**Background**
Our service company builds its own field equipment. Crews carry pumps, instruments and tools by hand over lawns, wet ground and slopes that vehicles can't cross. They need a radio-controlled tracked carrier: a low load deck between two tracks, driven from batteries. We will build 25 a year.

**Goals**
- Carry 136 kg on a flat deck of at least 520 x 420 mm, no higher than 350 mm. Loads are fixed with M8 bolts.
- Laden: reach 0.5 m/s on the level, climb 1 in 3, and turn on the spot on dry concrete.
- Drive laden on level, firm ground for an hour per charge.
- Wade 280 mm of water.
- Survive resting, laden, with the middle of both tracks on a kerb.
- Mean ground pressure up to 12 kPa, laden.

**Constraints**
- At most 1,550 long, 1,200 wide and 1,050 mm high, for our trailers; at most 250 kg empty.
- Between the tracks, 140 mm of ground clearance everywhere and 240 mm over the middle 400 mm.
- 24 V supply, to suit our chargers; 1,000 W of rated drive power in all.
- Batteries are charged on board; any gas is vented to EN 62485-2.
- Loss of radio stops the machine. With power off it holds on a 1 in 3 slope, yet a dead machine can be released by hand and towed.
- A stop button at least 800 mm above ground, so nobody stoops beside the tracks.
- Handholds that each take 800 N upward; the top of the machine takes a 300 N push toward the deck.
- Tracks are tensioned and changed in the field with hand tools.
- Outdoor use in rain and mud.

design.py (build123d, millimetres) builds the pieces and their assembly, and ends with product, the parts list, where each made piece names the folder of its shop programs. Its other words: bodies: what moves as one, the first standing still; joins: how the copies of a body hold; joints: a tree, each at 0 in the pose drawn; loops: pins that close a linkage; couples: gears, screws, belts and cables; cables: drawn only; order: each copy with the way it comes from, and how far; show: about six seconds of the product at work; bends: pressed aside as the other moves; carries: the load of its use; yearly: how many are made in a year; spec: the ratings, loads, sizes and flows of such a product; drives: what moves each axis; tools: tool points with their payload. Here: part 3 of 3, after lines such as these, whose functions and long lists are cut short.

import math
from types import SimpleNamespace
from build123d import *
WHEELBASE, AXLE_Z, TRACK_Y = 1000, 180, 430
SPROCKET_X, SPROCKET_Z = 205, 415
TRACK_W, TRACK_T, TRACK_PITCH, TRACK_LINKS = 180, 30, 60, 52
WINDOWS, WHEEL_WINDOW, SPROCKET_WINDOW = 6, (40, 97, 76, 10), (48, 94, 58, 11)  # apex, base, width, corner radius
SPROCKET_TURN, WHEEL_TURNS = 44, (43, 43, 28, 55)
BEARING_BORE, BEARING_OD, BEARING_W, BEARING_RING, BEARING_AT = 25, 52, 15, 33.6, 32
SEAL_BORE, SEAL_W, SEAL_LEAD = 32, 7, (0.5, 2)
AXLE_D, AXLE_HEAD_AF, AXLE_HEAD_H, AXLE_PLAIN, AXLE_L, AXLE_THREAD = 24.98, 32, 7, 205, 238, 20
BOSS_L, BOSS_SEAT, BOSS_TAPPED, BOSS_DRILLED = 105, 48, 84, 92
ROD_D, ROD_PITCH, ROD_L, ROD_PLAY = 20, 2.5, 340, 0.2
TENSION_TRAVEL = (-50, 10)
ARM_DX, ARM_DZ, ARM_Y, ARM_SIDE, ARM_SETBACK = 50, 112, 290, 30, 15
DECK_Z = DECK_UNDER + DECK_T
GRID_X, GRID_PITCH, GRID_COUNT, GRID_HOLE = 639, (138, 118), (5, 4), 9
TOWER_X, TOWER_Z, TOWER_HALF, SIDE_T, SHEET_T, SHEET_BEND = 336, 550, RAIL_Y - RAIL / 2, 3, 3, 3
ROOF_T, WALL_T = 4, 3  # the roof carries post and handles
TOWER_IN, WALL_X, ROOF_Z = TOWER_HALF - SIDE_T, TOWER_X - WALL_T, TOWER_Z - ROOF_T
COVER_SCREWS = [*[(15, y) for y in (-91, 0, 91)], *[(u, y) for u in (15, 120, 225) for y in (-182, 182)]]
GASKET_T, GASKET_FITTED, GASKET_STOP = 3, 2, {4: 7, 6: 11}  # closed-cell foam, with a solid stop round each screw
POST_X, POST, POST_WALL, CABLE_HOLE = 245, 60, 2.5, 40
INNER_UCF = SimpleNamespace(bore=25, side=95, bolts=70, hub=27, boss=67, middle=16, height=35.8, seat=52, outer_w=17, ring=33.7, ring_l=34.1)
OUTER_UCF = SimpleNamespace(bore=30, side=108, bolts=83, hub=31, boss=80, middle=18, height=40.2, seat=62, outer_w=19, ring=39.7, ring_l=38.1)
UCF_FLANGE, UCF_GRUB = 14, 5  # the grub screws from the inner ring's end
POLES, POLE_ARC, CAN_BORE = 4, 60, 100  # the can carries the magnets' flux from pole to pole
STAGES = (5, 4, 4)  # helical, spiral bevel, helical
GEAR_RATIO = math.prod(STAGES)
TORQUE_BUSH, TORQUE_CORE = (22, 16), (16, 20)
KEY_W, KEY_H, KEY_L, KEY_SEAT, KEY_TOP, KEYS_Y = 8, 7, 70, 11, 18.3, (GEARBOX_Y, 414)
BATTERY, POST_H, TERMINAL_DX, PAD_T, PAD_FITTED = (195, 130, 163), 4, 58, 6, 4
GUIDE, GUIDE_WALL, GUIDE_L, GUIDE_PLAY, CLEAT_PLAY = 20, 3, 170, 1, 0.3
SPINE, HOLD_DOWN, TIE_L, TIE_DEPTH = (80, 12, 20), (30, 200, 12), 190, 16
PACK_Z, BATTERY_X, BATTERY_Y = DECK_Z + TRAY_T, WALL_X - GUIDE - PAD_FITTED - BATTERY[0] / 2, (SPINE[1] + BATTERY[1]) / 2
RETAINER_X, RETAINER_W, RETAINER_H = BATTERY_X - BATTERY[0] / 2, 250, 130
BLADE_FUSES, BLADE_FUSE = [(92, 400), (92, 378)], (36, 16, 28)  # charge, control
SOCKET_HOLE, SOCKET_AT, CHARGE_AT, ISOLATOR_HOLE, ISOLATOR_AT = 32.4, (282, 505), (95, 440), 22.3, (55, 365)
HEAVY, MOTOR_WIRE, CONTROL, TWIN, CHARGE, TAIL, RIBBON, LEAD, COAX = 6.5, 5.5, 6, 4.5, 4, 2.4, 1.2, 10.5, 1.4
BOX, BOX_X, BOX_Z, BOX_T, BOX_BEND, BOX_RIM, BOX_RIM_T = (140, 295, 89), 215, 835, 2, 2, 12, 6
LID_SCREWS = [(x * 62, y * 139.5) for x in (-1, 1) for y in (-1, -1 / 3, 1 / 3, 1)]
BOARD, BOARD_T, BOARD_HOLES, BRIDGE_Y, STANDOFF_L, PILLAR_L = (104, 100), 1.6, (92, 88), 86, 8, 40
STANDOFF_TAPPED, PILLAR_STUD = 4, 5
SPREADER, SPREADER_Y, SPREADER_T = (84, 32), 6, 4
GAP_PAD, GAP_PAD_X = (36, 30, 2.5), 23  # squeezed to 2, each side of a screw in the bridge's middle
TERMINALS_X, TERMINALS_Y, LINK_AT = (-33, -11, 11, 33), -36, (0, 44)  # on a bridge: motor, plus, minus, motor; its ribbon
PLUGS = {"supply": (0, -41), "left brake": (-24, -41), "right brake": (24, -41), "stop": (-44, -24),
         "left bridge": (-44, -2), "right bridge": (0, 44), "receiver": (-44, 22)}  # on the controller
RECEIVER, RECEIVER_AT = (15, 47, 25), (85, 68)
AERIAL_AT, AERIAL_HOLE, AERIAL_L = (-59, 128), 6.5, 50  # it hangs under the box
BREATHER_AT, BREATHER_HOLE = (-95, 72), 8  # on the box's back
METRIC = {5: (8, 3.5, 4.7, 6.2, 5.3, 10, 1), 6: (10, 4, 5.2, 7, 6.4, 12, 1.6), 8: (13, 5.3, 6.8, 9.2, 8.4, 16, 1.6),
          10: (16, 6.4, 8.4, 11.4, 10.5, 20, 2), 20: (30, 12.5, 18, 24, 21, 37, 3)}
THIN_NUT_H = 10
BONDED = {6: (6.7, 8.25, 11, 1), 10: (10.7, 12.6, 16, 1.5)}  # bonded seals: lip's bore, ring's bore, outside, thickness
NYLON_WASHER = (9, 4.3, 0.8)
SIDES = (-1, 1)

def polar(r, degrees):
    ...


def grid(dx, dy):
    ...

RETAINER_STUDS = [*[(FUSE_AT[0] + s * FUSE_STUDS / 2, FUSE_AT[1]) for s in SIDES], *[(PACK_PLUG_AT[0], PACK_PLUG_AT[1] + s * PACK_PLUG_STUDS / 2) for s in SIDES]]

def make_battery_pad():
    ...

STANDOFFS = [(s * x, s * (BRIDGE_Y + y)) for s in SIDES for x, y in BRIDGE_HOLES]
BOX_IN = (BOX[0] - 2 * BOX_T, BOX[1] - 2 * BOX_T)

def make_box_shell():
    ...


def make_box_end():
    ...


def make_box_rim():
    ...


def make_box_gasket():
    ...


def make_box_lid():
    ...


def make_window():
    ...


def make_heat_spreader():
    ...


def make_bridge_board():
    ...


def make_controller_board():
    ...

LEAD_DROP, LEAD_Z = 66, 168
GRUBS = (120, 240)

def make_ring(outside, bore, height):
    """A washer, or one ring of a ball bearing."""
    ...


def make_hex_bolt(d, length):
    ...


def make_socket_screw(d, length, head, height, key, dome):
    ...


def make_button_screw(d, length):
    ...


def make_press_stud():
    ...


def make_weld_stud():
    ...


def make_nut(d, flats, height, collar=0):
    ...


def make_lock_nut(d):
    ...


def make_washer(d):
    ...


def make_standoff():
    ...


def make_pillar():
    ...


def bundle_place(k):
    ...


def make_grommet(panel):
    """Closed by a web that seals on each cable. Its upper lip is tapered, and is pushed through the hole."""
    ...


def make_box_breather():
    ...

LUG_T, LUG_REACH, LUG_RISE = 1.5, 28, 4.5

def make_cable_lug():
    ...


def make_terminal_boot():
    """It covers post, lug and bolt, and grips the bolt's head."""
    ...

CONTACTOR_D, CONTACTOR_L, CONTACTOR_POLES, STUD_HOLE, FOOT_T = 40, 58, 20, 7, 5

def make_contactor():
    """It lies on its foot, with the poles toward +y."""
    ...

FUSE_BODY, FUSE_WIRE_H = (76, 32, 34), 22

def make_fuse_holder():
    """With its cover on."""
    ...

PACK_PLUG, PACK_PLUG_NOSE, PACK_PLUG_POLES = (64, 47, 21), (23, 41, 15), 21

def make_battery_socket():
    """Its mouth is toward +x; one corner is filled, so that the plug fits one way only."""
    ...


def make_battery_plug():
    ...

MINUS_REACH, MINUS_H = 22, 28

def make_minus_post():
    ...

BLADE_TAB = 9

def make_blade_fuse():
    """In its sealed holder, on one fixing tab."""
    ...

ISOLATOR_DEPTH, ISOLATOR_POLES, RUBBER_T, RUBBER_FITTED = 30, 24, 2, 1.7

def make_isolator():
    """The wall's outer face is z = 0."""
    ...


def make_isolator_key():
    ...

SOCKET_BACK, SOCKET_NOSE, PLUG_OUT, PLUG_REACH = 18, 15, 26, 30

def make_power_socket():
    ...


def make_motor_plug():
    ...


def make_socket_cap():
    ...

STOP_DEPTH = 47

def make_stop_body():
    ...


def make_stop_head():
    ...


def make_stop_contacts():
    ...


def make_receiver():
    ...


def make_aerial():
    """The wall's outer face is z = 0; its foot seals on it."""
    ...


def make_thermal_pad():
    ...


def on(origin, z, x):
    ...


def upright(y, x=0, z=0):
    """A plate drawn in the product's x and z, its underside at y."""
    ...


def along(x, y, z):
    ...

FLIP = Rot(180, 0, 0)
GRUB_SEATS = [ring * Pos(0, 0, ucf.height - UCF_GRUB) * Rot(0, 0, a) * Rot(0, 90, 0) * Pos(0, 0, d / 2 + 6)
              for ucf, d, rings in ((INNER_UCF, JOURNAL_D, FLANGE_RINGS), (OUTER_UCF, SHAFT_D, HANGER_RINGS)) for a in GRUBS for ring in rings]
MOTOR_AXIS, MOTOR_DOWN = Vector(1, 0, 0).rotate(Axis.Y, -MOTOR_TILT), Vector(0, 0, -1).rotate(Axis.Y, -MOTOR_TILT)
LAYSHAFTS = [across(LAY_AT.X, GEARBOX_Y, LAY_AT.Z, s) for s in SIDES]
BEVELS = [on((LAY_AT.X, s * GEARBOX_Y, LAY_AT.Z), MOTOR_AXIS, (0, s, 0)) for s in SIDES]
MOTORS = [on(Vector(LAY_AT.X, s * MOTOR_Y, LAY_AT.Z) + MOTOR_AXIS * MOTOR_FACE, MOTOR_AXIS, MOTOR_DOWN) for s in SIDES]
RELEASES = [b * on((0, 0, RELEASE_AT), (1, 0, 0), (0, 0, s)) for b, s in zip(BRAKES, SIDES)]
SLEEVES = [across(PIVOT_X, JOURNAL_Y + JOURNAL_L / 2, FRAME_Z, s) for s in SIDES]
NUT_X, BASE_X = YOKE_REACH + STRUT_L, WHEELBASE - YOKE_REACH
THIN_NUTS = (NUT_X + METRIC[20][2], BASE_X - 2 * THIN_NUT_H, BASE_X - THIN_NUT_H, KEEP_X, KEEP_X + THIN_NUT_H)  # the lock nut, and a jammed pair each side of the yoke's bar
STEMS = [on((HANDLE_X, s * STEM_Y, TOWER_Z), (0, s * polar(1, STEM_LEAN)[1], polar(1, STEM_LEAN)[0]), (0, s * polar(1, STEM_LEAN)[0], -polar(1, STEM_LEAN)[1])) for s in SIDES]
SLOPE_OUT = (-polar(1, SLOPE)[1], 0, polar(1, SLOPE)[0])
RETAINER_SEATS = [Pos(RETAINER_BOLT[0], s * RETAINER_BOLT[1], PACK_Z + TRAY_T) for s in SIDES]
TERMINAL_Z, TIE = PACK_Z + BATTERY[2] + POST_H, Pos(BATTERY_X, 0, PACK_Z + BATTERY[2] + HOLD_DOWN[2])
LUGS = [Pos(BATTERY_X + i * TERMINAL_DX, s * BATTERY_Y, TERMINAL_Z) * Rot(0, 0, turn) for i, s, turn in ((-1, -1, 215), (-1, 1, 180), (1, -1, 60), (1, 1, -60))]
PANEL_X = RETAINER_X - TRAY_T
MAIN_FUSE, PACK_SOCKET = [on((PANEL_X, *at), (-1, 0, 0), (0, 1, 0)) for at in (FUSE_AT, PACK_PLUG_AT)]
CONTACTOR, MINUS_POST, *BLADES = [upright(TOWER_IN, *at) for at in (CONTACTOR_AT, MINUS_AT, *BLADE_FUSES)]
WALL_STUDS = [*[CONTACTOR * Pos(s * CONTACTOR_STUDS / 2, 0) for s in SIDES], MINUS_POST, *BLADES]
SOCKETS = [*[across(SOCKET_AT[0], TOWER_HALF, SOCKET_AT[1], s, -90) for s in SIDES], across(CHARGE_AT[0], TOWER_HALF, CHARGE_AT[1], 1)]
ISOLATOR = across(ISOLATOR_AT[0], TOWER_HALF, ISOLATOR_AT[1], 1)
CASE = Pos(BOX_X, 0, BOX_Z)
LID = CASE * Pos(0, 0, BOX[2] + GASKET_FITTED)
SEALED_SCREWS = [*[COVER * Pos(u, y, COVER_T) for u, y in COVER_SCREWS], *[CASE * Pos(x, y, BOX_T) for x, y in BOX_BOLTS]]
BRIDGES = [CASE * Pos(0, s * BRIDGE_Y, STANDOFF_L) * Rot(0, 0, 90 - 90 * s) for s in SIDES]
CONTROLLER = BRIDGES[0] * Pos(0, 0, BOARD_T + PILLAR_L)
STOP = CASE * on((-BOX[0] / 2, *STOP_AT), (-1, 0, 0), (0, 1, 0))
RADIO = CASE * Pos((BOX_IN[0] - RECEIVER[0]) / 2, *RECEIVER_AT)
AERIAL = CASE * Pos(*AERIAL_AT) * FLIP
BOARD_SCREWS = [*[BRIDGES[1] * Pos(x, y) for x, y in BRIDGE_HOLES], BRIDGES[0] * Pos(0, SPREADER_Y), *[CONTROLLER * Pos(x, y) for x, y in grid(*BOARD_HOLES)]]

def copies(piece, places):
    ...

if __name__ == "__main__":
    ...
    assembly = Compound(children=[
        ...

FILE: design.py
        TIE * Pos(0, 0, METRIC[8][6]) * make_lock_nut(8),  # Tie nut-1
        along(WALL_X - GUIDE - PAD_T, 0, PACK_Z + CLEAT_PLAY + GUIDE / 2) * make_battery_pad(),  # Battery pad-1
        *copies(make_cable_lug(), LUGS),  # Cable lug
        *copies(make_hex_bolt(6, 12), [lug * Pos(0, 0, LUG_T) for lug in LUGS]),  # Terminal bolt
        *copies(make_terminal_boot(), LUGS),  # Terminal boot
        *copies(make_washer(8), [*RETAINER_SEATS, TIE]),  # Retainer washer
        *copies(make_hex_bolt(8, 20), [seat * Pos(0, 0, METRIC[8][6]) for seat in RETAINER_SEATS]),  # Retainer bolt
        *copies(make_press_stud(), [on((RETAINER_X, y, z), (-1, 0, 0), (0, 1, 0)) for y, z in RETAINER_STUDS]),  # Press stud
        *copies(make_weld_stud(), WALL_STUDS),  # Weld stud
        *copies(make_lock_nut(5), [*[on((PANEL_X - FOOT_T, y, z), (-1, 0, 0), (0, 1, 0)) for y, z in RETAINER_STUDS], *[stud * Pos(0, 0, FOOT_T) for stud in WALL_STUDS]]),  # Stud nut
        MAIN_FUSE * make_fuse_holder(),  # Fuse holder-1
        PACK_SOCKET * make_battery_socket(),  # Battery socket-1
        PACK_SOCKET * make_battery_plug(),  # Battery plug-1
        CONTACTOR * make_contactor(),  # Contactor-1
        MINUS_POST * make_minus_post(),  # Minus post-1
        BLADES[0] * make_blade_fuse(),  # Charge fuse-1
        BLADES[1] * make_blade_fuse(),  # Control fuse-1
        ISOLATOR * make_isolator(),  # Isolator-1
        ISOLATOR * Pos(0, 0, -SIDE_T - RUBBER_T) * make_ring(34, ISOLATOR_HOLE, RUBBER_T),  # Isolator gasket-1
        ISOLATOR * make_nut(22, 30, 6),  # Isolator nut-1
        ISOLATOR * make_isolator_key(),  # Isolator key-1
        *copies(make_power_socket(), SOCKETS),  # Power socket
        *copies(make_nut(32, 38, 6), [s * Pos(0, 0, -SIDE_T) * FLIP for s in SOCKETS]),  # Socket nut
        *copies(make_motor_plug(), SOCKETS[:2]),  # Motor plug
        SOCKETS[2] * make_socket_cap(),  # Socket cap-1
        Pos(POST_X, 0, TOWER_Z) * make_grommet(ROOF_T),  # Roof grommet-1
        # control box
        CASE * make_box_shell(),  # Box shell-1
        *copies(make_box_end(), [CASE * upright(y, 0, BOX_T) for y in (-BOX_IN[1] / 2, BOX[1] / 2)]),  # Box end
        CASE * Pos(0, 0, BOX[2] - BOX_RIM_T) * make_box_rim(),  # Box rim-1
        CASE * Pos(0, 0, BOX[2]) * make_box_gasket(),  # Box gasket-1
        LID * make_box_lid(),  # Box lid-1
        LID * Pos(0, 0, BOX_T) * make_window(),  # Window-1
        *copies(make_ring(GASKET_STOP[4], NYLON_WASHER[1], GASKET_FITTED), [CASE * Pos(x, y, BOX[2]) for x, y in LID_SCREWS]),  # Lid stop
        *copies(make_ring(*NYLON_WASHER), [LID * Pos(x, y, BOX_T) for x, y in LID_SCREWS]),  # Lid washer
        *copies(make_button_screw(4, 12), [LID * Pos(x, y, BOX_T + NYLON_WASHER[2]) for x, y in LID_SCREWS]),  # Lid screw
        *copies(make_button_screw(6, 10), [seat * Pos(0, 0, BONDED[6][3]) for seat in SEALED_SCREWS[len(COVER_SCREWS):]]),  # Box screw
        Pos(POST_X, 0, BOX_Z + BOX_T) * make_grommet(BOX_T),  # Box grommet-1
        *copies(make_standoff(), [CASE * Pos(x, y) for x, y in STANDOFFS]),  # Standoff
        *copies(make_heat_spreader(), [b * Pos(0, SPREADER_Y, BOX_T - STANDOFF_L) for b in BRIDGES]),  # Heat spreader
        *copies(make_thermal_pad(), [b * Pos(s * GAP_PAD_X, SPREADER_Y, BOX_T + SPREADER_T - STANDOFF_L) for s in SIDES for b in BRIDGES]),  # Thermal pad
        *copies(make_bridge_board(), BRIDGES),  # Bridge board
        *copies(make_pillar(), [BRIDGES[0] * Pos(x, y, BOARD_T) for x, y in grid(*BOARD_HOLES)]),  # Pillar
        CONTROLLER * make_controller_board(),  # Controller board-1
        *copies(make_socket_screw(3, 5, 5.5, 3, 2.5, 0.3), [seat * Pos(0, 0, BOARD_T) for seat in BOARD_SCREWS]),  # Board screw
        STOP * make_stop_body(),  # Stop button body-1
        STOP * make_stop_head(),  # Stop button head-1
        STOP * Pos(0, 0, -BOX_T) * FLIP * make_ring(29, 22, 6),  # Stop button nut-1
        STOP * make_stop_contacts(),  # Stop button contacts-1
        RADIO * make_receiver(),  # Receiver-1
        AERIAL * make_aerial(),  # Aerial-1
        AERIAL * Pos(0, 0, -BOX_T) * FLIP * make_nut(6, 8, 2),  # Aerial nut-1
        CASE * along(-BOX_IN[0] / 2, *BREATHER_AT) * make_box_breather(),  # Box breather-1
    ])


# ======================================================================== product
STEEL, STRONG, SHAFTING, STAINLESS = "mild steel S235", "structural steel S355", "steel C45", "stainless steel 303"
ALLOY, EPDM, BEARING_STEEL, GEAR_STEEL = "aluminium 5052-H32", "rubber EPDM", "bearing steel 100Cr6", "case-hardening steel 16MnCr5"
ORANGE, ZINC, BLACK, MOTOR_BLACK = "#f4540f paint", "zinc steel", "black plastic", "#1c1c1f paint"
GEARMOTOR = f"DC motor 24 V 500 W 3000 rpm on a shaft-mounted helical-bevel gearbox {GEAR_RATIO}:1 for 230 N m, hollow output 30, spring brake 4 N m 24 V 20 W with hand release, IP67, {POLES} poles of ferrite Y30"
FLANGE_BEARING, HANGER_BEARING = [f"four-bolt flange bearing, size {size}, sealed, {ucf.bore} bore with grub screws" for size, ucf in ((205, INNER_UCF), (206, OUTER_UCF))]
PACK_CONNECTOR = "sealed keyed battery connector, 2 poles 120 A, IP67, with shrouded contacts"
STOP_BUTTON = "latching mushroom stop button, 22 mm, 2 NC, 24 V 3 A, IP65"
MAIN_SWITCH = "sealed battery isolator switch 24 V 150 A, IP67, M22 panel mount"
SCREW_SEAL, NUT_SEAL = "bonded seal M6, 6.7 x 11 x 1, nitrile, 400 bar", "bonded seal M10, 10.7 x 16 x 1.5, nitrile, 400 bar"
CONNECTOR = "sealed panel socket M32, 2 poles 60 A and 2 poles 5 A, IP67"


def named(name, *numbers):
    return [f"{name}-{k}" for k in numbers or (1,)]


def upto(name, count, first=1, step=1):
    return named(name, *range(first, count + 1, step))


def made(material, finish, *names, **more):
    return {name: {"folder": name.lower().replace(" ", "_").replace("-", "_"), "material": material, "finish": finish, **more} for name in names}


def unit(title, material, finish, grams, *threads, **more):
    return {"bought": title, "material": material, "finish": finish, "grams": grams, **({"threads": list(threads)} if threads else {}), **more}


def thread(male, d, pitch, start, end):
    return {"male": male, "d": d, "pitch": pitch, "from": list(start), "to": list(end)}


def point(place, x=0, y=0, z=0):
    return [round(v, 2) for v in (place * Pos(x, y, z)).position]


def ucf_unit(name, title, ucf, grams):
    grubs = [thread(False, 6, 1, *[(*polar(d / 2, a), ucf.height - UCF_GRUB) for d in (ucf.ring, ucf.bore)]) for a in GRUBS]
    return {f"{name} housing": unit(title, "cast iron", "#3a3b3e paint", grams[0]), f"{name} outer ring": unit(title, BEARING_STEEL, "steel", grams[1]),
            f"{name} inner ring": unit(title, BEARING_STEEL, "steel", grams[2], *grubs)}


STANDARD = {"Cover screw": "ISO7380 M6x12", "Pivot screw": "ISO7380 M10x20", "Lid screw": "ISO7380 M4x12", "Box screw": "ISO7380 M6x10",
            "Shaft screw": "ISO4762 M10x30", "Board screw": "ISO4762 M3x5", "Set screw": "ISO4026 M6x6", "Bearing bolt": "ISO4017 M10x35", "Hanger bolt": "ISO4017 M10x25",
            "Mount bolt": "ISO4017 M10x70", "Terminal bolt": "ISO4017 M6x12", "Retainer bolt": "ISO4017 M8x20", "Tie rod": f"ROD M8x{TIE_L}", "Tie nut": "ISO7040 M8",
            "Bearing nut": "ISO7040 M10", "Stud nut": "ISO7040 M5",
            "Bearing washer": "ISO7089 M10", "Mount washer": "ISO7089 M10", "Press stud": "STUD M5x16", "Lid washer": "NYLON M4", "Retainer washer": "ISO7089 M8",
            "Wheel bearing outer ring": "BEARING 6205", "Wheel bearing inner ring": "BEARING 6205"}
MOTOR_PARTS = {  # material, finish, grams, copies a side; the housing with its oil and screws
    "Gearbox housing": ("aluminium A380", "#3a3b3e paint", 1150, 1), "Input case": ("aluminium A380", "#3a3b3e paint", 280, 1), "Hollow output": (SHAFTING, "steel", 580, 1),
    "Output gear": (GEAR_STEEL, "steel", 920, 1), "Layshaft": (GEAR_STEEL, "steel", 350, 1), "Bevel shaft": (GEAR_STEEL, "steel", 400, 1),
    "Output bearing": (BEARING_STEEL, "steel", 130, 2), "Output seal": ("rubber NBR", "black rubber", 16, 2), "Gear bearing": (BEARING_STEEL, "steel", 30, 4),
    "Torque bush": ("rubber NR", "black rubber", 4, 2), "Torque bush core": (SHAFTING, ZINC, 19, 2), "Drive end shield": ("aluminium A380", MOTOR_BLACK, 235, 1),
    "Motor can": (STEEL, MOTOR_BLACK, 1955, 1), "Brush end shield": ("aluminium A380", MOTOR_BLACK, 530, 1), "Motor magnet": ("ferrite", "dark grey plastic", 260, POLES),
    "Motor brush": ("graphite", BLACK, 17, POLES), "Motor armature": ("electrical steel M400-50A", "copper", 4060, 1), "Motor bearing": (BEARING_STEEL, "steel", 45, 2),
    "Brake coil": (STEEL, ZINC, 1200, 1), "Brake plate": (STEEL, "steel", 200, 1), "Brake disc": ("phenolic laminate", "brown plastic", 60, 1),
    "Brake cap": ("aluminium A380", MOTOR_BLACK, 150, 1), "Release saddle": ("aluminium A380", "aluminium", 27, 1), "Brake lever": (STEEL, MOTOR_BLACK, 26, 1)}
PIECES = {
    **made(STEEL, ORANGE, "Deck bearer", "Deck lug", "Guard lug", "Deck plate", "Tube cap", "Right tower side", "Left tower side", "Tower floor", "Tower wall", "Floor boss", "Top tube cap",
           "Cover frame", "Tower cover", "Post", "Box bracket", "Handle stem", "Handle", "Battery guide", "Battery tray", "Tray spine", "Battery retainer", "Wheel disc", "Wheel rim",
           "Wheel stay", "Yoke cheek", "Strut tube"),

    **made(STRONG, ORANGE, "Deck rail", "Pivot tube", "Rear tube", "Wheel arm", "Tower roof", "Top tube", "Rear top tube", "Notch strip", "Side tube", "Crush sleeve", "Bearing hanger",
           "Yoke bar", "Pivot pin", "Pivot sleeve", "Wheel hub", "Sprocket hub", "Sprocket plate", "Sprocket ring", "Sprocket bar"),
    **made(STRONG, ORANGE, "Axle boss", threads=[thread(False, AXLE_THREAD, ROD_PITCH, (0, 0, -BOSS_SEAT), (0, 0, -BOSS_TAPPED))]),
    **made("alloy steel 42CrMo4", ZINC, "Axle", threads=[thread(True, AXLE_THREAD, ROD_PITCH, (0, 0, -AXLE_PLAIN), (0, 0, -AXLE_L))]),
    **made(SHAFTING, ZINC, "Sprocket shaft", "Bearing spacer"),
    **made(STRONG, ZINC, "Shaft end plate"),
    **made(STAINLESS, "stainless steel", "Axle collar"),
    **made(ALLOY, "aluminium", "Box shell", "Box end", "Box rim", "Box lid", "Heat spreader", "Outer guard", "Inner guard", "Guard rib"),
    **made("foam", "black rubber", "Cover gasket", "Box gasket", "Battery pad", "Skirt seal"),  # closed-cell EPDM sponge
    **made("acetal (POM)", BLACK, "Hold-down"),
    **made("PC", "#3b3d44 plastic", "Window"),
    **made("FR4", "green plastic", "Bridge board", "Controller board"),
    **{name: {"bought": size} for name, size in STANDARD.items()},
    "Deck screw": {"bought": "ISO7380 M8x12", "finish": ZINC},
    "Guard screw": {"bought": "ISO7380 M8x16", "finish": ZINC},
    "Tension rod": {"bought": f"ROD M{ROD_D}x{ROD_L}", "finish": ZINC},
    "Tension nut": {"bought": f"ISO4032 M{ROD_D}", "finish": ORANGE},  # unplated: it is welded to the strut, and coated with it
    "Thin nut": {"bought": f"ISO4035 M{ROD_D}", "finish": ZINC},
    "Track": unit(f"rubber track {TRACK_W} x {TRACK_PITCH} x {TRACK_LINKS}, corded, with tapered drive lugs", "rubber NR", "#37393a rubber", 23000),
    "Pivot washer": unit("large or penny washer M10, 40 x 1.5, zinc steel", STEEL, ZINC, 14),
    "Pivot bush": unit("flanged plain bush 32 x 36 x 26, flange 40, plastic", "acetal (POM)", "dark grey plastic", 9),
    "Hub circlip": unit("bore circlip DIN 472 52 x 2, groove 55 x 2.15", "spring steel", "blackened steel", 9, flexible=True),
    "Hub seal": unit(f"rotary shaft seal {SEAL_BORE} x {BEARING_OD} x {SEAL_W}, type AS, nbr", "rubber NBR", "black rubber", 18),
    "Key": unit(f"parallel key DIN6885 A {KEY_W} x {KEY_H} x {KEY_L}, steel C45", SHAFTING, "steel", 30),
    **ucf_unit("Flange bearing", FLANGE_BEARING, INNER_UCF, (640, 105, 86)),
    **ucf_unit("Hanger bearing", HANGER_BEARING, OUTER_UCF, (790, 170, 140)),
    **{name: unit(GEARMOTOR, *part[:3]) for name, part in MOTOR_PARTS.items()},
    "Battery": unit("sealed lead-acid battery 12 V 35 Ah, size U1, M6 terminals", "ABS", "#2b2d30 plastic", 10500,
                    *[thread(False, 6, 1, (s * TERMINAL_DX, 0, BATTERY[2] + POST_H), (s * TERMINAL_DX, 0, BATTERY[2] + POST_H - 12)) for s in SIDES]),
    "Cable lug": unit("tubular cable lug 10 mm2, M6", "copper", "tin", 7),
    "Terminal boot": unit("insulating boot for an M6 battery terminal and 10 mm2 cable", EPDM, "black rubber", 6),
    "Battery socket": unit(PACK_CONNECTOR, "PC", "#c0281e plastic", 95),
    "Battery plug": unit(PACK_CONNECTOR, "PC", "#c0281e plastic", 85),
    "Weld stud": unit("weld stud M5 x 16, ISO 13918 PT, steel 4.8, copper plated", STEEL, "copper", 2.12, thread(True, 5, 0.8, (0, 0, 2), (0, 0, 16))),
    "Minus post": unit("insulated junction post M8, 150 A", "PA6-GF30", BLACK, 35),
    "Contactor": unit("sealed DC contactor 100 A, coil 24 V 6 W", "PBT-GF30", BLACK, 200),
    "Fuse holder": unit("bolt-down fuse 100 A 32 V in a sealed holder, IP67", "PA6-GF30", BLACK, 110),
    "Charge fuse": unit("blade fuse 20 A 32 V in a sealed holder with a fixing tab", "PA6-GF30", BLACK, 18),
    "Control fuse": unit("blade fuse 7.5 A 32 V in a sealed holder with a fixing tab", "PA6-GF30", BLACK, 18),
    "Isolator": unit(MAIN_SWITCH, "PA6-GF30", BLACK, 120, thread(True, 22, 1.5, (0, 0, 0), (0, 0, 14))),
    "Isolator key": unit(MAIN_SWITCH, "PA6-GF30", "#c0281e plastic", 12),
    "Isolator gasket": unit("flat rubber sealing washer for a 22 mm panel hole, 34 x 2", EPDM, "black rubber", 1),
    "Isolator nut": unit("panel nut M22 x 1.5, nickel-plated brass", "brass C360", "nickel", 20, thread(False, 22, 1.5, (0, 0, 0), (0, 0, 6))),
    "Power socket": unit(CONNECTOR, "PA6-GF30", BLACK, 55, thread(True, 32, 1.5, (0, 0, 0), (0, 0, -SOCKET_BACK)), thread(True, 28, 1.5, (0, 0, 3), (0, 0, SOCKET_NOSE))),
    "Socket nut": unit("panel nut M32 x 1.5, polyamide", "PA6", BLACK, 4, thread(False, 32, 1.5, (0, 0, 0), (0, 0, 6))),
    "Motor plug": unit("sealed elbow plug, keyed, 2 poles 60 A and 2 poles 5 A, with coupling nut, IP67", "PA6-GF30", BLACK, 60, thread(False, 28, 1.5, (0, 0, 3), (0, 0, SOCKET_NOSE))),
    "Socket cap": unit("screw cap for the charge socket", "PA6", BLACK, 8, thread(False, 28, 1.5, (0, 0, 3), (0, 0, SOCKET_NOSE))),
    "Roof grommet": unit("gas-tight cable entry grommet for nine cables, for a 40 mm hole, 4 mm panel", EPDM, "black rubber", 12),
    "Box grommet": unit("gas-tight cable entry grommet for nine cables, for a 40 mm hole, 2 mm panel", EPDM, "black rubber", 10),
    "Blanking plug": unit("blind rubber grommet for a 10 mm hole, 4 mm panel", EPDM, "black rubber", 1),
    "Vent membrane": unit("self-adhesive vent patch 56 x 24 of water-repellent mesh, 60% open", "fabric", "black fabric", 1),  # woven polyester
    "Box breather": unit("self-adhesive PTFE vent membrane, 20 across", "fabric", "black fabric", 0.3),  # expanded PTFE on a fleece
    "Notice": unit("self-adhesive notice 120 x 60: switch off charger and isolator before drawing the battery plug", "PC", "#f2c21a plastic", 4),
    "Thermal pad": unit("soft self-adhesive thermal gap pad {} x {} x {}, 6 W/mK".format(*GAP_PAD), "silicone", "light blue plastic", 8),
    "Screw seal ring": unit(SCREW_SEAL, STEEL, ZINC, 0.3),
    "Screw seal lip": unit(SCREW_SEAL, "rubber NBR", "black rubber", 0.02),
    "Nut seal ring": unit(NUT_SEAL, STEEL, ZINC, 0.9),
    "Nut seal lip": unit(NUT_SEAL, "rubber NBR", "black rubber", 0.06),
    "Cover stop": unit("plain spacer 6.4 x 11 x 2, stainless", "stainless steel 304", "stainless steel", 1),
    "Lid stop": unit("plain spacer 4.3 x 7 x 2, stainless", "stainless steel 304", "stainless steel", 0.4),
    "Standoff": unit("blind self-clinching standoff for 2 mm sheet, M3, 8 long, barrel 4.2, thread 4 deep", STEEL, ZINC, 0.7, thread(False, 3, 0.5, (0, 0, STANDOFF_L), (0, 0, STANDOFF_L - STANDOFF_TAPPED))),
    "Pillar": unit("brass hexagon pillar M3 x 40, male and female", "brass C360", "brass", 9,
                   thread(True, 3, 0.5, (0, 0, 0), (0, 0, -PILLAR_STUD)), thread(False, 3, 0.5, (0, 0, PILLAR_L), (0, 0, PILLAR_L - 6))),
    "Stop button body": unit(STOP_BUTTON, "PA6", BLACK, 14, thread(True, 22, 1.5, (0, 0, -0.5), (0, 0, -13))),
    "Stop button head": unit(STOP_BUTTON, "PA6", "#c0281e plastic", 14),
    "Stop button nut": unit(STOP_BUTTON, "PA6", BLACK, 4, thread(False, 22, 1.5, (0, 0, 0), (0, 0, 6))),
    "Stop button contacts": unit(STOP_BUTTON, "PA6", "dark grey plastic", 28),
    "Aerial": unit("stub aerial 2.4 GHz, bulkhead mount M6, with coaxial lead, IP67", "TPE", BLACK, 9, thread(True, 6, 0.75, (0, 0, 0), (0, 0, -10))),
    "Aerial nut": unit("panel nut M6 x 0.75, nickel-plated brass", "brass C360", "nickel", 0.5, thread(False, 6, 0.75, (0, 0, 0), (0, 0, 2))),
    "Receiver": unit("radio-control receiver 2.4 GHz, 5 V, 3 channels, pulses of 1 to 2 ms, with aerial socket, on adhesive foam", "ABS", BLACK, 15)}
PIECES["Torque bush core"]["threads"] = [thread(False, 10, 1.5, (0, 0, TORQUE_CORE[1]), (0, 0, 0))]


# ---- What belongs together; side 1 is the right, 2 the left; wheels 1 to 4
def halves(name, k):
    return named(name, k, k + 4)


def wheel_weldment(k):
    return [*named("Wheel hub", k), *halves("Wheel disc", k), *halves("Wheel rim", k), *upto("Wheel stay", 4 * WINDOWS, k, 4)]


def wheel_body(k):
    return [*wheel_weldment(k), *halves("Hub circlip", k), *halves("Wheel bearing outer ring", k), *halves("Hub seal", k)]


def axle_stack(k):
    return [*named("Axle", k), *named("Bearing spacer", k), *halves("Wheel bearing inner ring", k), *halves("Axle collar", k)]


def sprocket_bars(n):
    return upto("Sprocket bar", 2 * WINDOWS, n, 2)


def sprocket_weldment(n):
    return [*named("Sprocket hub", n), *named("Sprocket plate", n, n + 2), *named("Sprocket ring", n), *sprocket_bars(n)]


def gearmotor(n):
    return [copy for name, part in MOTOR_PARTS.items() for copy in upto(name, 2 * part[3], n, 2)]


BODIES, JOINS, JOINTS, LOOPS, COUPLES, DRIVES, BENDS = {"frame": ["Deck rail-1"]}, [], [], [], [], [], []


def join(how, first, *others):
    JOINS.extend([first, other, how] for other in others)


def hinge(name, on_body, at, axis, **more):
    JOINTS.append({"name": name, "type": "hinge", "on": on_body, "moves": name, "at": list(at), "axis": list(axis), **more})


# Steel is MIG-welded and aluminium TIG-welded; the seams of tower and box run all round. Axles and all screws in tapped holes go in with threadlocker.
# Each strut is a screw jack, so that it pulls as well as pushes: the rod is turned by its jammed nuts, and swivels between them in the deck-end yoke.
TURNS, TOP_TUBES = [360 * travel / ROD_PITCH for travel in TENSION_TRAVEL], ["Rear top tube-1", "Top tube-1"]
for n, s, side in ((1, -1, "right"), (2, 1, "left")):
    y, tower_side = s * TRACK_Y, f"{side.capitalize()} tower side-1"
    BODIES |= {
        f"{side} sprocket": [*sprocket_weldment(n), *named("Key", n, n + 2), *upto("Set screw", 8, n, 2), *[f"{name}-{n}" for name in (
            "Sprocket shaft", "Shaft end plate", "Shaft screw", "Flange bearing inner ring", "Hanger bearing inner ring", "Hollow output", "Output gear")]],
        f"{side} layshaft": [f"Layshaft-{n}"],
        f"{side} bevel shaft": [f"Bevel shaft-{n}"],
        f"{side} rotor": [f"Motor armature-{n}", f"Brake disc-{n}"],
        f"{side} brake lever": [f"Brake lever-{n}"],
        f"{side} tower wheel": wheel_body(n),
        f"{side} swing arm": [f"Pivot sleeve-{n}", *named("Pivot bush", n, n + 2), f"Wheel arm-{n + 2}", f"Axle boss-{n + 2}", *axle_stack(n + 2)],
        f"{side} deck wheel": wheel_body(n + 2),
        f"{side} strut": [f"Yoke bar-{n}", *halves("Yoke cheek", n), f"Strut tube-{n}", f"Tension nut-{n}"],
        f"{side} rod": [f"Tension rod-{n}", *upto("Thin nut", 2 * len(THIN_NUTS), n + 2, 2)],
        f"{side} lock nut": [f"Thin nut-{n}"],
        f"{side} yoke": [f"Yoke bar-{n + 2}", *halves("Yoke cheek", n + 2)]}
    hinge(f"{side} sprocket", "frame", (SPROCKET_X, y, SPROCKET_Z), (0, 1, 0))
    hinge(f"{side} layshaft", "frame", point(LAYSHAFTS[n - 1]), (0, 1, 0))
    hinge(f"{side} bevel shaft", "frame", point(BEVELS[n - 1]), tuple(MOTOR_AXIS))
    hinge(f"{side} rotor", "frame", point(MOTORS[n - 1]), tuple(MOTOR_AXIS))
    hinge(f"{side} brake lever", "frame", point(RELEASES[n - 1]), tuple(Plane(RELEASES[n - 1]).z_dir), range=[0, 90], holds_by=[f"Brake lever-{n}", f"Brake coil-{n}"])
    hinge(f"{side} tower wheel", "frame", (0, y, AXLE_Z), (0, 1, 0))
    hinge(f"{side} swing arm", "frame", point(SLEEVES[n - 1]), (0, 1, 0))  # arm and strut turn only as far as the rod's travel takes them
    hinge(f"{side} deck wheel", f"{side} swing arm", (WHEELBASE, y, AXLE_Z), (0, 1, 0))
    hinge(f"{side} strut", "frame", (0, y, AXLE_Z), (0, 1, 0))
    hinge(f"{side} rod", f"{side} strut", (NUT_X, y, AXLE_Z), (1, 0, 0), type="screw", pitch=ROD_PITCH, range=TURNS, holds_by=[f"Thin nut-{n}", f"Tension nut-{n}"],
          after={f"{side} lock nut": 360 - TURNS[0]})
    hinge(f"{side} lock nut", f"{side} rod", (NUT_X, y, AXLE_Z), (1, 0, 0), type="screw", pitch=ROD_PITCH, range=[0, 360 * (THIN_NUTS[1] - THIN_NUTS[0] - THIN_NUT_H) / ROD_PITCH])
    hinge(f"{side} yoke", f"{side} rod", (BASE_X, y, AXLE_Z), (1, 0, 0))
    BENDS += [[f"Track-{n}", copy] for name in ("Wheel rim", "Wheel disc") for copy in halves(name, n + 2)]  # the whole track slackens and follows the wheel
    LOOPS.append({"between": [f"{side} yoke", f"{side} swing arm"], "at": [WHEELBASE, y, AXLE_Z], "axis": [0, 1, 0]})
    COUPLES += [
        {"follows": f"{side} layshaft", "drive": f"{side} sprocket", "ratio": -STAGES[2], "between": [f"Layshaft-{n}", f"Output gear-{n}"], "unit": True},
        {"follows": f"{side} bevel shaft", "drive": f"{side} layshaft", "ratio": -s * STAGES[1], "between": [f"Bevel shaft-{n}", f"Layshaft-{n}"], "unit": True},
        {"follows": f"{side} rotor", "drive": f"{side} bevel shaft", "ratio": -STAGES[0], "between": [f"Motor armature-{n}", f"Bevel shaft-{n}"], "unit": True},
        *[{"follows": f"{side} {end} wheel", "drive": f"{side} sprocket", "between": [f"Wheel rim-{k}", f"Sprocket ring-{n}"], "belt": f"Track-{n}"} for end, k in (("tower", n), ("deck", n + 2))]]
    # 1.6 N m at 3000 rpm, 3.2 at the bridge's limit of 52 A, through the gears at 90%, from rest too.
    DRIVES.append({"joint": f"{side} sprocket", "by": [f"Motor magnet-{n}", f"Motor armature-{n}"], "rated": 115, "peak": 230, "speed": round(3000 * 6 / GEAR_RATIO), "brake": True})
    join("weld", f"Deck rail-{n}", "Pivot tube-1", "Rear tube-1", *upto("Deck bearer", 4), *named("Deck lug", n, n + 2), tower_side)
    join("weld", tower_side, "Tower floor-1", "Tower wall-1", "Tower roof-1", "Cover frame-1", *TOP_TUBES)
    join("weld", f"Side tube-{n}", *TOP_TUBES, *named("Crush sleeve", n, n + 2), f"Bearing hanger-{n}")
    join("weld", TOP_TUBES[n - 1], *named("Top tube cap", 2 * n - 1, 2 * n), *named("Guard lug", 2 * n - 1, 2 * n), "Tower roof-1")
    join("weld", f"Outer guard-{n}", *named("Guard rib", n, n + 2))
    join("weld", f"Inner guard-{n}", *named("Guard rib", n, n + 2))
    join("weld", "Rear tube-1", f"Tube cap-{n}", f"Wheel arm-{n}")
    join("weld", "Pivot tube-1", f"Pivot pin-{n}")
    join("weld", f"Handle stem-{n}", "Tower roof-1", f"Handle-{n}")
    join("weld", "Tower floor-1", f"Battery guide-{n}", f"Floor boss-{n}")  # the boss all round
    join("weld", f"Pivot sleeve-{n}", f"Wheel arm-{n + 2}")
    join("press", f"Pivot sleeve-{n}", *named("Pivot bush", n, n + 2))
    join("weld", f"Strut tube-{n}", f"Yoke bar-{n}", f"Tension nut-{n}")
    for plate in named("Sprocket plate", n, n + 2):
        join("weld", plate, f"Sprocket hub-{n}", *sprocket_bars(n))
    join("weld", f"Sprocket ring-{n}", *sprocket_bars(n))  # on both faces, in a jig, before the plates go on
    join("weld", f"Box end-{n}", "Box shell-1", "Box rim-1")
    join("glue", f"Heat spreader-{n}", "Box shell-1", *named("Thermal pad", n, n + 2))  # heat-conducting epoxy under the spreader
for k in range(1, 5):
    join("weld", f"Wheel arm-{k}", f"Axle boss-{k}")
    join("weld", f"Yoke bar-{k}", *halves("Yoke cheek", k))
    for half in (k, k + 4):
        join("weld", f"Wheel disc-{half}", f"Wheel hub-{k}", f"Wheel rim-{half}", *upto("Wheel stay", 4 * WINDOWS, k, 4))
        join("press", f"Wheel hub-{k}", f"Wheel bearing outer ring-{half}", f"Hub seal-{half}")
        join("snap", f"Hub circlip-{half}", f"Wheel hub-{k}")
BODIES |= {"isolator": ["Isolator key-1"], "stop button": ["Stop button head-1"]}
hinge("isolator", "frame", point(ISOLATOR), (0, 1, 0), range=[0, 90], holds_by=["Isolator key-1", "Isolator-1"])
hinge("stop button", "frame", point(STOP), (1, 0, 0), type="slide", range=[0, 5], holds_by=["Stop button head-1", "Stop button body-1"])
join("weld", "Tower wall-1", "Tower floor-1", "Top tube-1", "Battery guide-3")
join("weld", "Tower roof-1", "Cover frame-1")
join("weld", "Rear top tube-1", "Notch strip-1")
join("weld", "Left tower side-1", *upto("Weld stud", len(WALL_STUDS)))
join("weld", "Battery tray-1", "Tray spine-1", "Battery retainer-1")
join("weld", "Post-1", "Tower roof-1", "Box bracket-1")
join("weld", "Box rim-1", "Box shell-1")
join("glue", "Battery pad-1", "Battery guide-3")
join("glue", "Skirt seal-1", "Tower cover-1")
join("glue", "Notice-1", "Tower cover-1")
join("glue", "Window-1", "Box lid-1")
join("glue", "Box shell-1", "Receiver-1", "Box breather-1")
join("press", "Box shell-1", *upto("Standoff", len(STANDOFFS)))  # standoffs and studs clinch themselves in the sheet
join("press", "Battery retainer-1", *upto("Press stud", len(RETAINER_STUDS)))
join("snap", "Roof grommet-1", "Tower roof-1")
for n in (1, 2):
    join("snap", f"Blanking plug-{n}", "Tower roof-1")
    join("glue", f"Vent membrane-{n}", "Tower wall-1")
    join("glue", f"Vent membrane-{n + 2}", "Left tower side-1")
for k in range(1, len(LUGS) + 1):
    join("press", f"Terminal boot-{k}", f"Terminal bolt-{k}")
join("snap", "Box grommet-1", "Box shell-1")

# ---- Order of assembly
X, Y, Z = Vector(1, 0, 0), Vector(0, 1, 0), Vector(0, 0, 1)


def put(what, way=None, travel=60, **more):
    return {"put": [what] if isinstance(what, str) else what, **({"from": [round(v, 4) for v in way], "travel": travel} if way else {}), **more}


def group(name, *steps):
    return {"group": name, "steps": list(steps)}


def sealed(name, numbers, way=None, **more):
    return [put([f"{name} ring-{k}", f"{name} lip-{k}"], way, **more) for k in numbers]


def wheel_steps(k, out):
    steps = [put(f"Wheel hub-{k}"), put(f"Wheel disc-{k}", -out), put(f"Wheel disc-{k + 4}", out), put(upto("Wheel stay", 4 * WINDOWS, k, 4), out, 120),
             put(f"Wheel rim-{k}", -out), put(f"Wheel rim-{k + 4}", out)]
    for half, way in ((k, -out), (k + 4, out)):
        steps += [put(f"Hub circlip-{half}", way), *[put(f"Bearing spacer-{k}", way, 120)] * (half > k),
                  put([f"Wheel bearing outer ring-{half}", f"Wheel bearing inner ring-{half}"], way), put(f"Hub seal-{half}", way)]
    return steps


def yoke_steps(k, out):
    return [put(f"Yoke bar-{k}"), put(f"Yoke cheek-{k}", -out), put(f"Yoke cheek-{k + 4}", out)]


def bearing_unit(name, n):
    return [f"{name} {part}-{n}" for part in ("housing", "outer ring", "inner ring")]


def drive_steps(n, out):
    """The gearmotor goes in from the deck end and takes the shaft; the bearings are tightened once the shaft has lined them up, and the torque bushes last."""
    grubs = [put(f"Set screw-{k}", (GRUB_SEATS[k - 1] * Pos(0, 0, 1)).position - GRUB_SEATS[k - 1].position, 8) for k in range(n, 9, 2)]
    key_way = Vector(polar(1, SPROCKET_TURN)[0], 0, polar(1, SPROCKET_TURN)[1])
    return [put(bearing_unit("Flange bearing", n), out, 40), put(upto("Bearing washer", 8, n, 2), out, 20), put(upto("Bearing bolt", 8, n, 2), path=[list(out * 60), [-400, 0, 0]]),
            *sealed("Nut seal", range(n, 9, 2), path=[list(-out * 100), [-400, 0, 0]]), put(upto("Bearing nut", 8, n, 2), -out, 30),
            put(gearmotor(n), X, 400), put(named("Mount washer", n, n + 2), Z), put(named("Mount bolt", n, n + 2), Z, 90),
            group(f"shaft {n}", put(f"Sprocket shaft-{n}"), put(f"Key-{n}", key_way, 20)), put(f"@shaft {n}", out, 200),
            put(bearing_unit("Hanger bearing", n), out, 140), put(upto("Bearing washer", 16, n + 8, 2), out, 140), put(upto("Hanger bolt", 8, n, 2), out, 140),
            *grubs, put(f"Key-{n + 2}", key_way, 20),
            group(f"sprocket {n}", put(f"Sprocket ring-{n}"), put(sprocket_bars(n), out, 120), put(f"Sprocket plate-{n}", -out), put(f"Sprocket hub-{n}", out, 120), put(f"Sprocket plate-{n + 2}", out)),
            put(f"@sprocket {n}", out, 100), put(f"Shaft end plate-{n}", out), put(f"Shaft screw-{n}", out, 80)]


def on_its_axle(k, out):
    """The wheel goes into its yoke, and the axle through both."""
    return [put(f"@wheel {k}", X if k > 2 else -X, 200), put(f"Axle collar-{k}", -out), put(f"Axle collar-{k + 4}", out), put(f"Axle-{k}", out, 260)]


def bogie_steps(n, out):
    """Each wheel is put on its axle on the bench, and the strut screwed together, so that the running gear goes on as one, led by the axles' ends.
    The axles are tightened to 150 N m. The track is tensioned to 1500 N, which is 4 mm of sag in its top run."""
    return [*[group(f"wheel {k}", *wheel_steps(k, out)) for k in (n, n + 2)],
            group(f"swing arm {n}", put(f"Pivot sleeve-{n}"), put(f"Wheel arm-{n + 2}", -ARM_UP), put(f"Axle boss-{n + 2}", -ARM_UP), put(f"Pivot bush-{n}", -out), put(f"Pivot bush-{n + 2}", out)),
            put(f"@swing arm {n}", out, 130), put(f"Pivot washer-{n}", out), put(f"Pivot screw-{n}", out),
            group(f"deck end {n}", *yoke_steps(n + 2, out), put(f"Tension rod-{n}", -X), *[put(f"Thin nut-{n + k}", X, 200) for k in (6, 8)], *[put(f"Thin nut-{n + k}", -X, 350) for k in (4, 2, 0)],
                  *on_its_axle(n + 2, out)),
            group(f"bogie {n}", *yoke_steps(n, out), put(f"Strut tube-{n}", X), put(f"Tension nut-{n}", X), put(f"@deck end {n}", X, 120), *on_its_axle(n, out)),
            put(f"@bogie {n}", out, 200), put(f"Track-{n}", in_place="wound")]  # it is endless, and is worked on from the side with the rod run in


def guard_steps(n, out):
    """The guard goes on after the track, and comes off before it."""
    return [group(f"guard {n}", put(f"Outer guard-{n}"), put(named("Guard rib", n, n + 2), Z), put(f"Inner guard-{n}", out)), put(f"@guard {n}", Z, 350),
            put(named("Guard screw", n, n + 2), -X, 30), put(named("Guard screw", n + 4, n + 6), X, 30)]


ARM_UP, BACK_OUT = Vector(-ARM_DX, 0, ARM_DZ).normalized(), Vector(SLOPE_OUT)
STEM_WAYS = [(stem * Pos(0, 0, 1)).position - stem.position for stem in STEMS]
ORDER = [
    # the frame is welded, then coated
    put("Deck rail-1"), put(upto("Deck bearer", 4), Y), put("Deck rail-2", Y), put(upto("Deck lug", 4), Z), put("Pivot tube-1", X), put("Rear tube-1", -X),
    *[step for n, out in ((1, -Y), (2, Y)) for step in (put([f"Tube cap-{n}", f"Pivot pin-{n}"], out), put(f"Wheel arm-{n}", -ARM_UP), put(f"Axle boss-{n}", -ARM_UP))],
    put(["Right tower side-1", "Left tower side-1"], Z), put("Tower floor-1", Z, 260), put(upto("Floor boss", 2), -Z), put(upto("Battery guide", 2), Z, 260),
    put(upto("Weld stud", len(WALL_STUDS)), -Y, 20), group("rear top tube", put("Rear top tube-1"), put("Notch strip-1", -Z)), put(["@rear top tube", "Top tube-1"], Z),
    put(upto("Side tube", 2), Z), put(upto("Crush sleeve", 4), Z), put([*named("Top tube cap", 1, 3), "Bearing hanger-1"], -Y), put([*named("Top tube cap", 2, 4), "Bearing hanger-2"], Y),
    group("wall", put("Tower wall-1"), put("Battery guide-3", -X)), put("@wall", X, 240), put("Tower roof-1", Z),
    put("Cover frame-1", BACK_OUT), put("Post-1", Z), put("Box bracket-1", Z), put(upto("Guard lug", 4), Z),
    *[put(f"{name}-{n}", STEM_WAYS[n - 1]) for n in (1, 2) for name in ("Handle stem", "Handle")],
    # what is reached from inside the empty tower
    put("Roof grommet-1", -Z, 30), put(upto("Blanking plug", 2), Z, 20), put(["Battery pad-1", *upto("Vent membrane", 2)], -X, 30), put(named("Vent membrane", 3, 4), -Y, 20),
    *[step for n, s in ((1, -1), (2, 1)) for step in (put(f"Power socket-{n}", path=[[0, s * 30, 0], [0, 0, 100]]), put(f"Socket nut-{n}", path=[[0, -s * 30, 0], [0, 0, -50], [-400, 0, 0]]))],
    put("Power socket-3", Y, 200), put("Socket nut-3", path=[[0, -50, 0], [-200, 0, 0]]), put("Socket cap-1", Y, 200),
    put("Isolator gasket-1", -Y, 20), put("Isolator-1", -Y), put("Isolator nut-1", Y), put("Isolator key-1", Y, turn={"at": point(ISOLATOR), "axis": [0, 1, 0], "angle": 90}),
    *drive_steps(1, -Y), *drive_steps(2, Y), *bogie_steps(1, -Y), *bogie_steps(2, Y), *[put(f"Motor plug-{n}", path=[[0, s * 20, 0], [0, 0, 100]]) for n, s in ((1, -1), (2, 1))],
    *guard_steps(1, -Y), *guard_steps(2, Y),
    put(["Contactor-1", "Minus post-1", "Charge fuse-1", "Control fuse-1"], -Y), put(upto("Stud nut", len(RETAINER_STUDS) + len(WALL_STUDS), len(RETAINER_STUDS) + 1), -Y),
    put("Deck plate-1", Z, 30), put(upto("Deck screw", 4), Z, 30),
    # control box
    group("box", put("Box shell-1"), put(upto("Standoff", len(STANDOFFS)), -Z, 20), put("Box end-1", -Y), put("Box end-2", Y), put("Box rim-1", Z), put("Box grommet-1", -Z, 20)),
    put("@box", Z, 80), *sealed("Screw seal", range(len(COVER_SCREWS) + 1, len(SEALED_SCREWS) + 1), Z),
    put(upto("Box screw", 4), Z, 100), put("Aerial-1", -Z), put("Aerial nut-1", path=[[0, 0, 20], [30, 0, 0], [0, 0, 100]]), put("Box breather-1", X, 20),
    put(upto("Heat spreader", 2), Z, 100), put(upto("Thermal pad", 4), Z, 100),
    *[put(f"Bridge board-{n}", path=[[0, 0, 20], [0, -s * 10, 0], [0, 0, 100]]) for n, s in ((1, -1), (2, 1))],
    put([*upto("Pillar", 4), *upto("Board screw", 6)], Z, 100), put("Controller board-1", path=[[0, 0, 5], [0, 10, 0], [0, 0, 60]]), put(upto("Board screw", len(BOARD_SCREWS), 7), Z),
    put(["Stop button body-1", "Stop button head-1"], -X), *[put(f"Stop button {part}-1", path=[[20, 0, 0], [0, 0, 80]]) for part in ("nut", "contacts")],
    put("Receiver-1", path=[[-20, 0, 0], [0, 0, 60]]),
    group("lid", put("Box lid-1"), put("Window-1", Z)), put("Box gasket-1", Z), put(upto("Lid stop", len(LID_SCREWS)), Z), put("@lid", Z),
    put(upto("Lid washer", len(LID_SCREWS)), Z), put(upto("Lid screw", len(LID_SCREWS)), Z),
    # the pack is clamped, linked, fused and booted on the bench; it slides in from the back under the cleat, is bolted down, and is plugged in last
    group("pack", put("Battery tray-1"), put(["Tray spine-1", "Battery retainer-1"], Z), put(upto("Press stud", len(RETAINER_STUDS)), X), put(["Fuse holder-1", "Battery socket-1"], -X),
          put(upto("Stud nut", len(RETAINER_STUDS)), -X), put("Tie rod-1", Z), put(upto("Battery", 2), Z, 220), put("Hold-down-1", Z), put("Retainer washer-3", Z), put("Tie nut-1", Z),
          *[put(upto(name, len(LUGS)), Z) for name in ("Cable lug", "Terminal bolt", "Terminal boot")]),
    put("@pack", -X, 400), put(upto("Retainer washer", 2), Z, 30), put(upto("Retainer bolt", 2), Z, 30), put("Battery plug-1", Y, 30),
    group("cover", put("Tower cover-1"), put("Skirt seal-1", X, 20), put("Notice-1", BACK_OUT, 20)), put("Cover gasket-1", BACK_OUT), put(upto("Cover stop", len(COVER_SCREWS)), BACK_OUT), put("@cover", BACK_OUT),
    *sealed("Screw seal", range(1, len(COVER_SCREWS) + 1), BACK_OUT), put(upto("Cover screw", len(COVER_SCREWS)), BACK_OUT)]

# ---- Wiring. No cable crosses a moving joint.
# 24 V battery rail: two 12 V 35 Ah batteries in series, and on their tray a 100 A fuse and the pack's plug; then the isolator.
#   The charge socket joins ahead of the isolator, through its own 20 A fuse. The returns meet on the minus post.
# 24 V motor rail: through the contactor and up the post in 10 mm2 wire to both bridges; 52 A rated, 104 A peak in all.
# Motors: each on its own bridge board, by two 6 mm2 wires to the tower's socket and its own lead from there; 26 A rated, limited to 52 A, driving or braking. The cut-back to 26 A, against overheating, has no time limit yet and is still to be made.
# 24 V control rail, 2.2 A: from the isolator's output through a 7.5 A fuse and the 4-core control cable to the controller's own 5 A fuse.
# 24 V safe rail, 2 A: from the control rail through the stop button and the radio-loss relay; it feeds the contactor's coil (0.25 A, by a MOSFET and the
#   control cable), both brakes (0.83 A each, by a MOSFET and a twin cable to the socket) and the precharge. Without it the drives are dead and braked.
# Precharge: the safe rail fills each bridge's capacitors through 47 ohms, and the contactor closes once the controller reads the motor rail within 3 V of the battery.
#   A motor rail that is up before the safe rail tells of a welded contactor.
# 12 V, 60 mA and 3.3 V, 5 mA on each bridge: gate drivers and current limit. 5 V, 0.1 A on the controller: the receiver; 3.3 V: the PIC and the rate gyro.
# Ribbons carry two 10 kHz signals, the enable and the precharge to each bridge, and its current, temperature and rail back. There are no encoders and no fans.
# The frame carries no current. The controller measures the battery, for a cut-off at 21 V; its program is no part of this design.
# Wires end on studs in crimped lugs with nuts, and the bundle is tied above each grommet; these lugs, nuts and ties are left off
OVER_BATTERIES, UNDER_ROOF, OVER_BRIDGES, UNDER_LID, TERMINAL_H, PLUG_H = 504, 522, BOX_Z + 29, BOX_Z + 82, 8, 9


def cable(d, colour, *corners):
    """From corner to corner, bent to a little over three diameters."""
    run = Wire(FilletPolyline(*[Vector(c) for c in corners], radius=3.2 * d).edges()) if len(corners) > 2 else Wire([Edge.make_line(*corners)])
    edges = run.order_edges()
    stations = [(edge @ t, edge % t) for edge in edges for t in ((0, 0.5) if edge.geom_type == GeomType.CIRCLE else (0,))] + [(edges[-1] @ 1, edges[-1] % 1)]
    return {"d": d, "finish": f"{colour} rubber", "through": [["frame", [round(v, 2) for v in at], [round(v, 3) for v in way]] for at, way in stations]}


def up_the_post(k, low, high):
    """Place k of the eight round the control cable."""
    x, y = bundle_place(k)
    return [(POST_X + x, y, low), (POST_X + x, y, high)]


def terminal(n, k, lift=0):
    return point(BRIDGES[n - 1], TERMINALS_X[k], TERMINALS_Y, BOARD_T + TERMINAL_H + lift)


def plug(name, z=None):
    x, y, top = point(CONTROLLER, *PLUGS[name], BOARD_T + PLUG_H)
    return x, y, z or top


def lug(k, out=-6):
    return point(LUGS[k - 1], LUG_REACH + out, 0, LUG_RISE)


def socket_pin(k, x, y, back=0):
    return point(SOCKETS[k - 1], x, y, -SOCKET_BACK - back)


def blade(k, end, out=0):
    """Fuse holder k: 0 charge, 1 control; its wires leave at the top, at end -1 and 1."""
    return point(BLADES[k], BLADE_TAB + BLADE_FUSE[0] / 2 + 12 * end, 0, BLADE_FUSE[2] + out)


def at_height(place, z):
    return place[0], place[1], z


FUSE_OUT, FUSE_IN = [point(MAIN_FUSE, s * FUSE_BODY[0] / 2, 0, FUSE_WIRE_H) for s in SIDES]
PACK_PLUS, PACK_MINUS = [point(PACK_SOCKET, -PACK_PLUG[0] / 2, s * PACK_PLUG_POLES / 2, PACK_PLUG[2] / 2) for s in SIDES]
PLUG_PLUS, PLUG_MINUS = [point(PACK_SOCKET, 1.5 * PACK_PLUG[0] - PACK_PLUG_NOSE[0], s * PACK_PLUG_POLES / 2, PACK_PLUG[2] / 2) for s in SIDES]
SWITCH_OUT, SWITCH_IN = [point(ISOLATOR, s * ISOLATOR_POLES / 2, 0, -SIDE_T - ISOLATOR_DEPTH - 11) for s in SIDES]
CONTACTOR_OUT, CONTACTOR_IN = [point(CONTACTOR, s * CONTACTOR_POLES / 2, CONTACTOR_L / 2 + 11, CONTACTOR_D / 2 + 1) for s in SIDES]
COIL, MINUS = point(CONTACTOR, -8, -CONTACTOR_L / 2 - 5, CONTACTOR_D / 2 + 1), point(MINUS_POST, MINUS_REACH, 0, MINUS_H + 4)
PLUS_RISER, MINUS_RISER, CONTROL_RISER = (up_the_post(2, 0, 0)[0][0], 162), (up_the_post(1, 0, 0)[0][0], 147), (POST_X - 32, 160)  # between the pack and the left side
CABLES = [
    # on the pack; the series link is bowed, so that it does not pull on the terminals
    cable(HEAVY, "black", lug(3), (310, 0, lug(3)[2]), lug(4)),
    cable(HEAVY, "red", lug(2), (FUSE_IN[0], *lug(2)[1:]), (FUSE_IN[0], BATTERY_Y, FUSE_IN[2]), FUSE_IN),
    cable(HEAVY, "red", FUSE_OUT, (FUSE_OUT[0], -90, FUSE_OUT[2]), (PACK_PLUS[0], -90, PACK_PLUS[2]), PACK_PLUS),
    cable(HEAVY, "black", lug(1), (PACK_MINUS[0], -107, lug(1)[2]), (PACK_MINUS[0], -120, PACK_MINUS[2]), PACK_MINUS),
    # in the tower
    cable(HEAVY, "red", PLUG_PLUS, (PLUG_PLUS[0], 80, PLUG_PLUS[2]), (SWITCH_IN[0], 105, SWITCH_IN[2]), SWITCH_IN),
    cable(HEAVY, "black", PLUG_MINUS, (PLUG_MINUS[0], 140, PLUG_MINUS[2]), MINUS),
    cable(HEAVY, "red", SWITCH_OUT, (SWITCH_OUT[0], 150, 405), (80, 150, 468), (160, 173, 468), at_height(CONTACTOR_IN, 468), CONTACTOR_IN),
    cable(HEAVY, "red", CONTACTOR_OUT, (*PLUS_RISER, CONTACTOR_OUT[2]), (*PLUS_RISER, OVER_BATTERIES), *up_the_post(2, OVER_BATTERIES, OVER_BRIDGES), terminal(2, 1)),
    cable(HEAVY, "black", MINUS, (*MINUS_RISER, MINUS[2]), (*MINUS_RISER, OVER_BATTERIES), *up_the_post(1, OVER_BATTERIES, OVER_BRIDGES), terminal(2, 2)),
    cable(CONTROL, "grey", COIL, (*CONTROL_RISER, COIL[2]), (*CONTROL_RISER, OVER_BATTERIES), (CONTROL_RISER[0], 24, OVER_BATTERIES), (POST_X, 0, OVER_BATTERIES),
          (POST_X, 0, UNDER_LID), plug("supply", UNDER_LID), plug("supply")),
    cable(TAIL, "red", SWITCH_OUT, (58, SWITCH_OUT[1], 378), blade(1, -1, 13), blade(1, -1)),
    cable(TAIL, "red", blade(1, 1), blade(1, 1, 13), (170, 154, 378), (200, 174, 360), (COIL[0] - 20, 174, 360), COIL),
    cable(TAIL, "black", MINUS, (150, 180, MINUS[2]), (COIL[0] - 15, 180, MINUS[2]), COIL),
    cable(CHARGE, "red", SWITCH_IN, (SWITCH_IN[0], 140, 400), blade(0, -1, 27), blade(0, -1)),
    cable(CHARGE, "red", blade(0, 1), blade(0, 1, 20), socket_pin(3, 6, 0, 33), socket_pin(3, 6, 0)),
    cable(CHARGE, "black", MINUS, (150, 150, 365), (150, 150, 455), socket_pin(3, -6, -6, 45), socket_pin(3, -6, -6)),
    # in the box
    cable(COAX, "black", *[point(RADIO, 0, y) for y in (RECEIVER[1] / 2, AERIAL_AT[1] - RECEIVER_AT[0])], point(AERIAL, z=-RECEIVER_AT[1]), point(AERIAL, z=-10)),
    cable(HEAVY, "red", terminal(2, 1, 4), (196, 18, BOX_Z + 40), (206, -18, BOX_Z + 42), terminal(1, 1)),
    cable(HEAVY, "black", terminal(2, 2, 4), (224, 20, BOX_Z + 46), (196, -15, BOX_Z + 56), terminal(1, 2, 5)),
    cable(TWIN, "grey", point(STOP, 0, 0, -STOP_DEPTH), point(STOP, 0, 0, -STOP_DEPTH - 35), (plug("stop")[0] - 8, 20, UNDER_LID), plug("stop", UNDER_LID), plug("stop")),
    *[cable(RIBBON, colour, point(RADIO, 0, -RECEIVER[1] / 2, z), point(RADIO, 0, -200, z), Vector(plug("receiver", BOX_Z + 75 + z)) + Y * z, Vector(plug("receiver")) + Y * z)
      for colour, z in (("orange", -1.5), ("brown", 1.5))],
    cable(RIBBON, "grey", *[point(BRIDGES[1], *LINK_AT, z) for z in (BOARD_T + PLUG_H, 35)], point(CASE, 42, 40, 45), point(CASE, 50, -10, 70), plug("left bridge", BOX_Z + 70), plug("left bridge")),
    cable(RIBBON, "grey", *[point(BRIDGES[0], LINK_AT[0], LINK_AT[1] + out, z) for out, z in ((0, BOARD_T + PLUG_H), (0, 22), (10, 32), (10, 62))], plug("right bridge", BOX_Z + 70), plug("right bridge"))]

for n, s, side, places in ((1, -1, "right", (7, 4, 5)), (2, 1, "left", (3, 0, 6))):
    CABLES += [cable(MOTOR_WIRE, colour, socket_pin(n, -4, pin), socket_pin(n, -4, pin, 50), (POST_X + math.copysign(25, terminal(n, t)[0] - BOX_X), s * 55, UNDER_ROOF), *up_the_post(k, UNDER_ROOF, OVER_BRIDGES), terminal(n, t))
               for colour, k, t, pin in (("blue", places[0], 0, 7), ("yellow", places[1], 3, -7))]
    CABLES += [cable(TWIN, "grey", socket_pin(n, 7, 0), socket_pin(n, 7, 0, 50), (POST_X + 8 + 24 * s, 10 + 35 * s, 505), *up_the_post(places[2], 512, UNDER_LID - 7), plug(f"{side} brake", UNDER_LID - 7), plug(f"{side} brake")),
               cable(LEAD, "black", point(SOCKETS[n - 1], PLUG_REACH - 8, 0, PLUG_OUT), (SOCKET_AT[0], s * (TOWER_HALF + PLUG_OUT), 370), (SOCKET_AT[0] + 15, s * 256, 302),
                     point(MOTORS[n - 1], LEAD_DROP, 0, 70), point(MOTORS[n - 1], LEAD_DROP, 0, LEAD_Z + 8))]

product = {
    "name": "Tracked robot platform",
    "yearly": 25,
    "pieces": PIECES,
    "bodies": BODIES,
    "joins": JOINS,
    "joints": JOINTS,
    "loops": LOOPS,
    "couples": COUPLES,
    "bends": BENDS,
    "drives": DRIVES,
    "tools": [{"on": "Deck plate-1", "at": [GRID_X, 0, DECK_Z], "payload_kg": 136}],
    "carries": [{"on": ["Deck plate-1"], "newtons": 1334}],
    "cables": CABLES,
    "order": ORDER,
    "show": [{"move": {"right sprocket": 360, "left sprocket": 360}, "seconds": 2, "steady": True},
             {"move": {"right sprocket": 630, "left sprocket": 90}, "seconds": 2},
             {"move": {"right sprocket": 360, "left sprocket": -180}, "seconds": 2}],
    "spec": {"grams": 183000,
             "volts": 24, "watts": 1000,
             "loads": [{"joint": "right sprocket", "newton_metres": 230}, {"on": "Handle-1", "newtons": 800, "way": [0, 0, 1]},
                       {"on": "Sprocket hub-1", "newtons": 5800, "way": [0.3, 0, -1]},  # the track's pull with the laden machine on a kerb at mid-track
                       {"on": "Box lid-1", "newtons": 300, "way": [1, 0, 0]}]}}
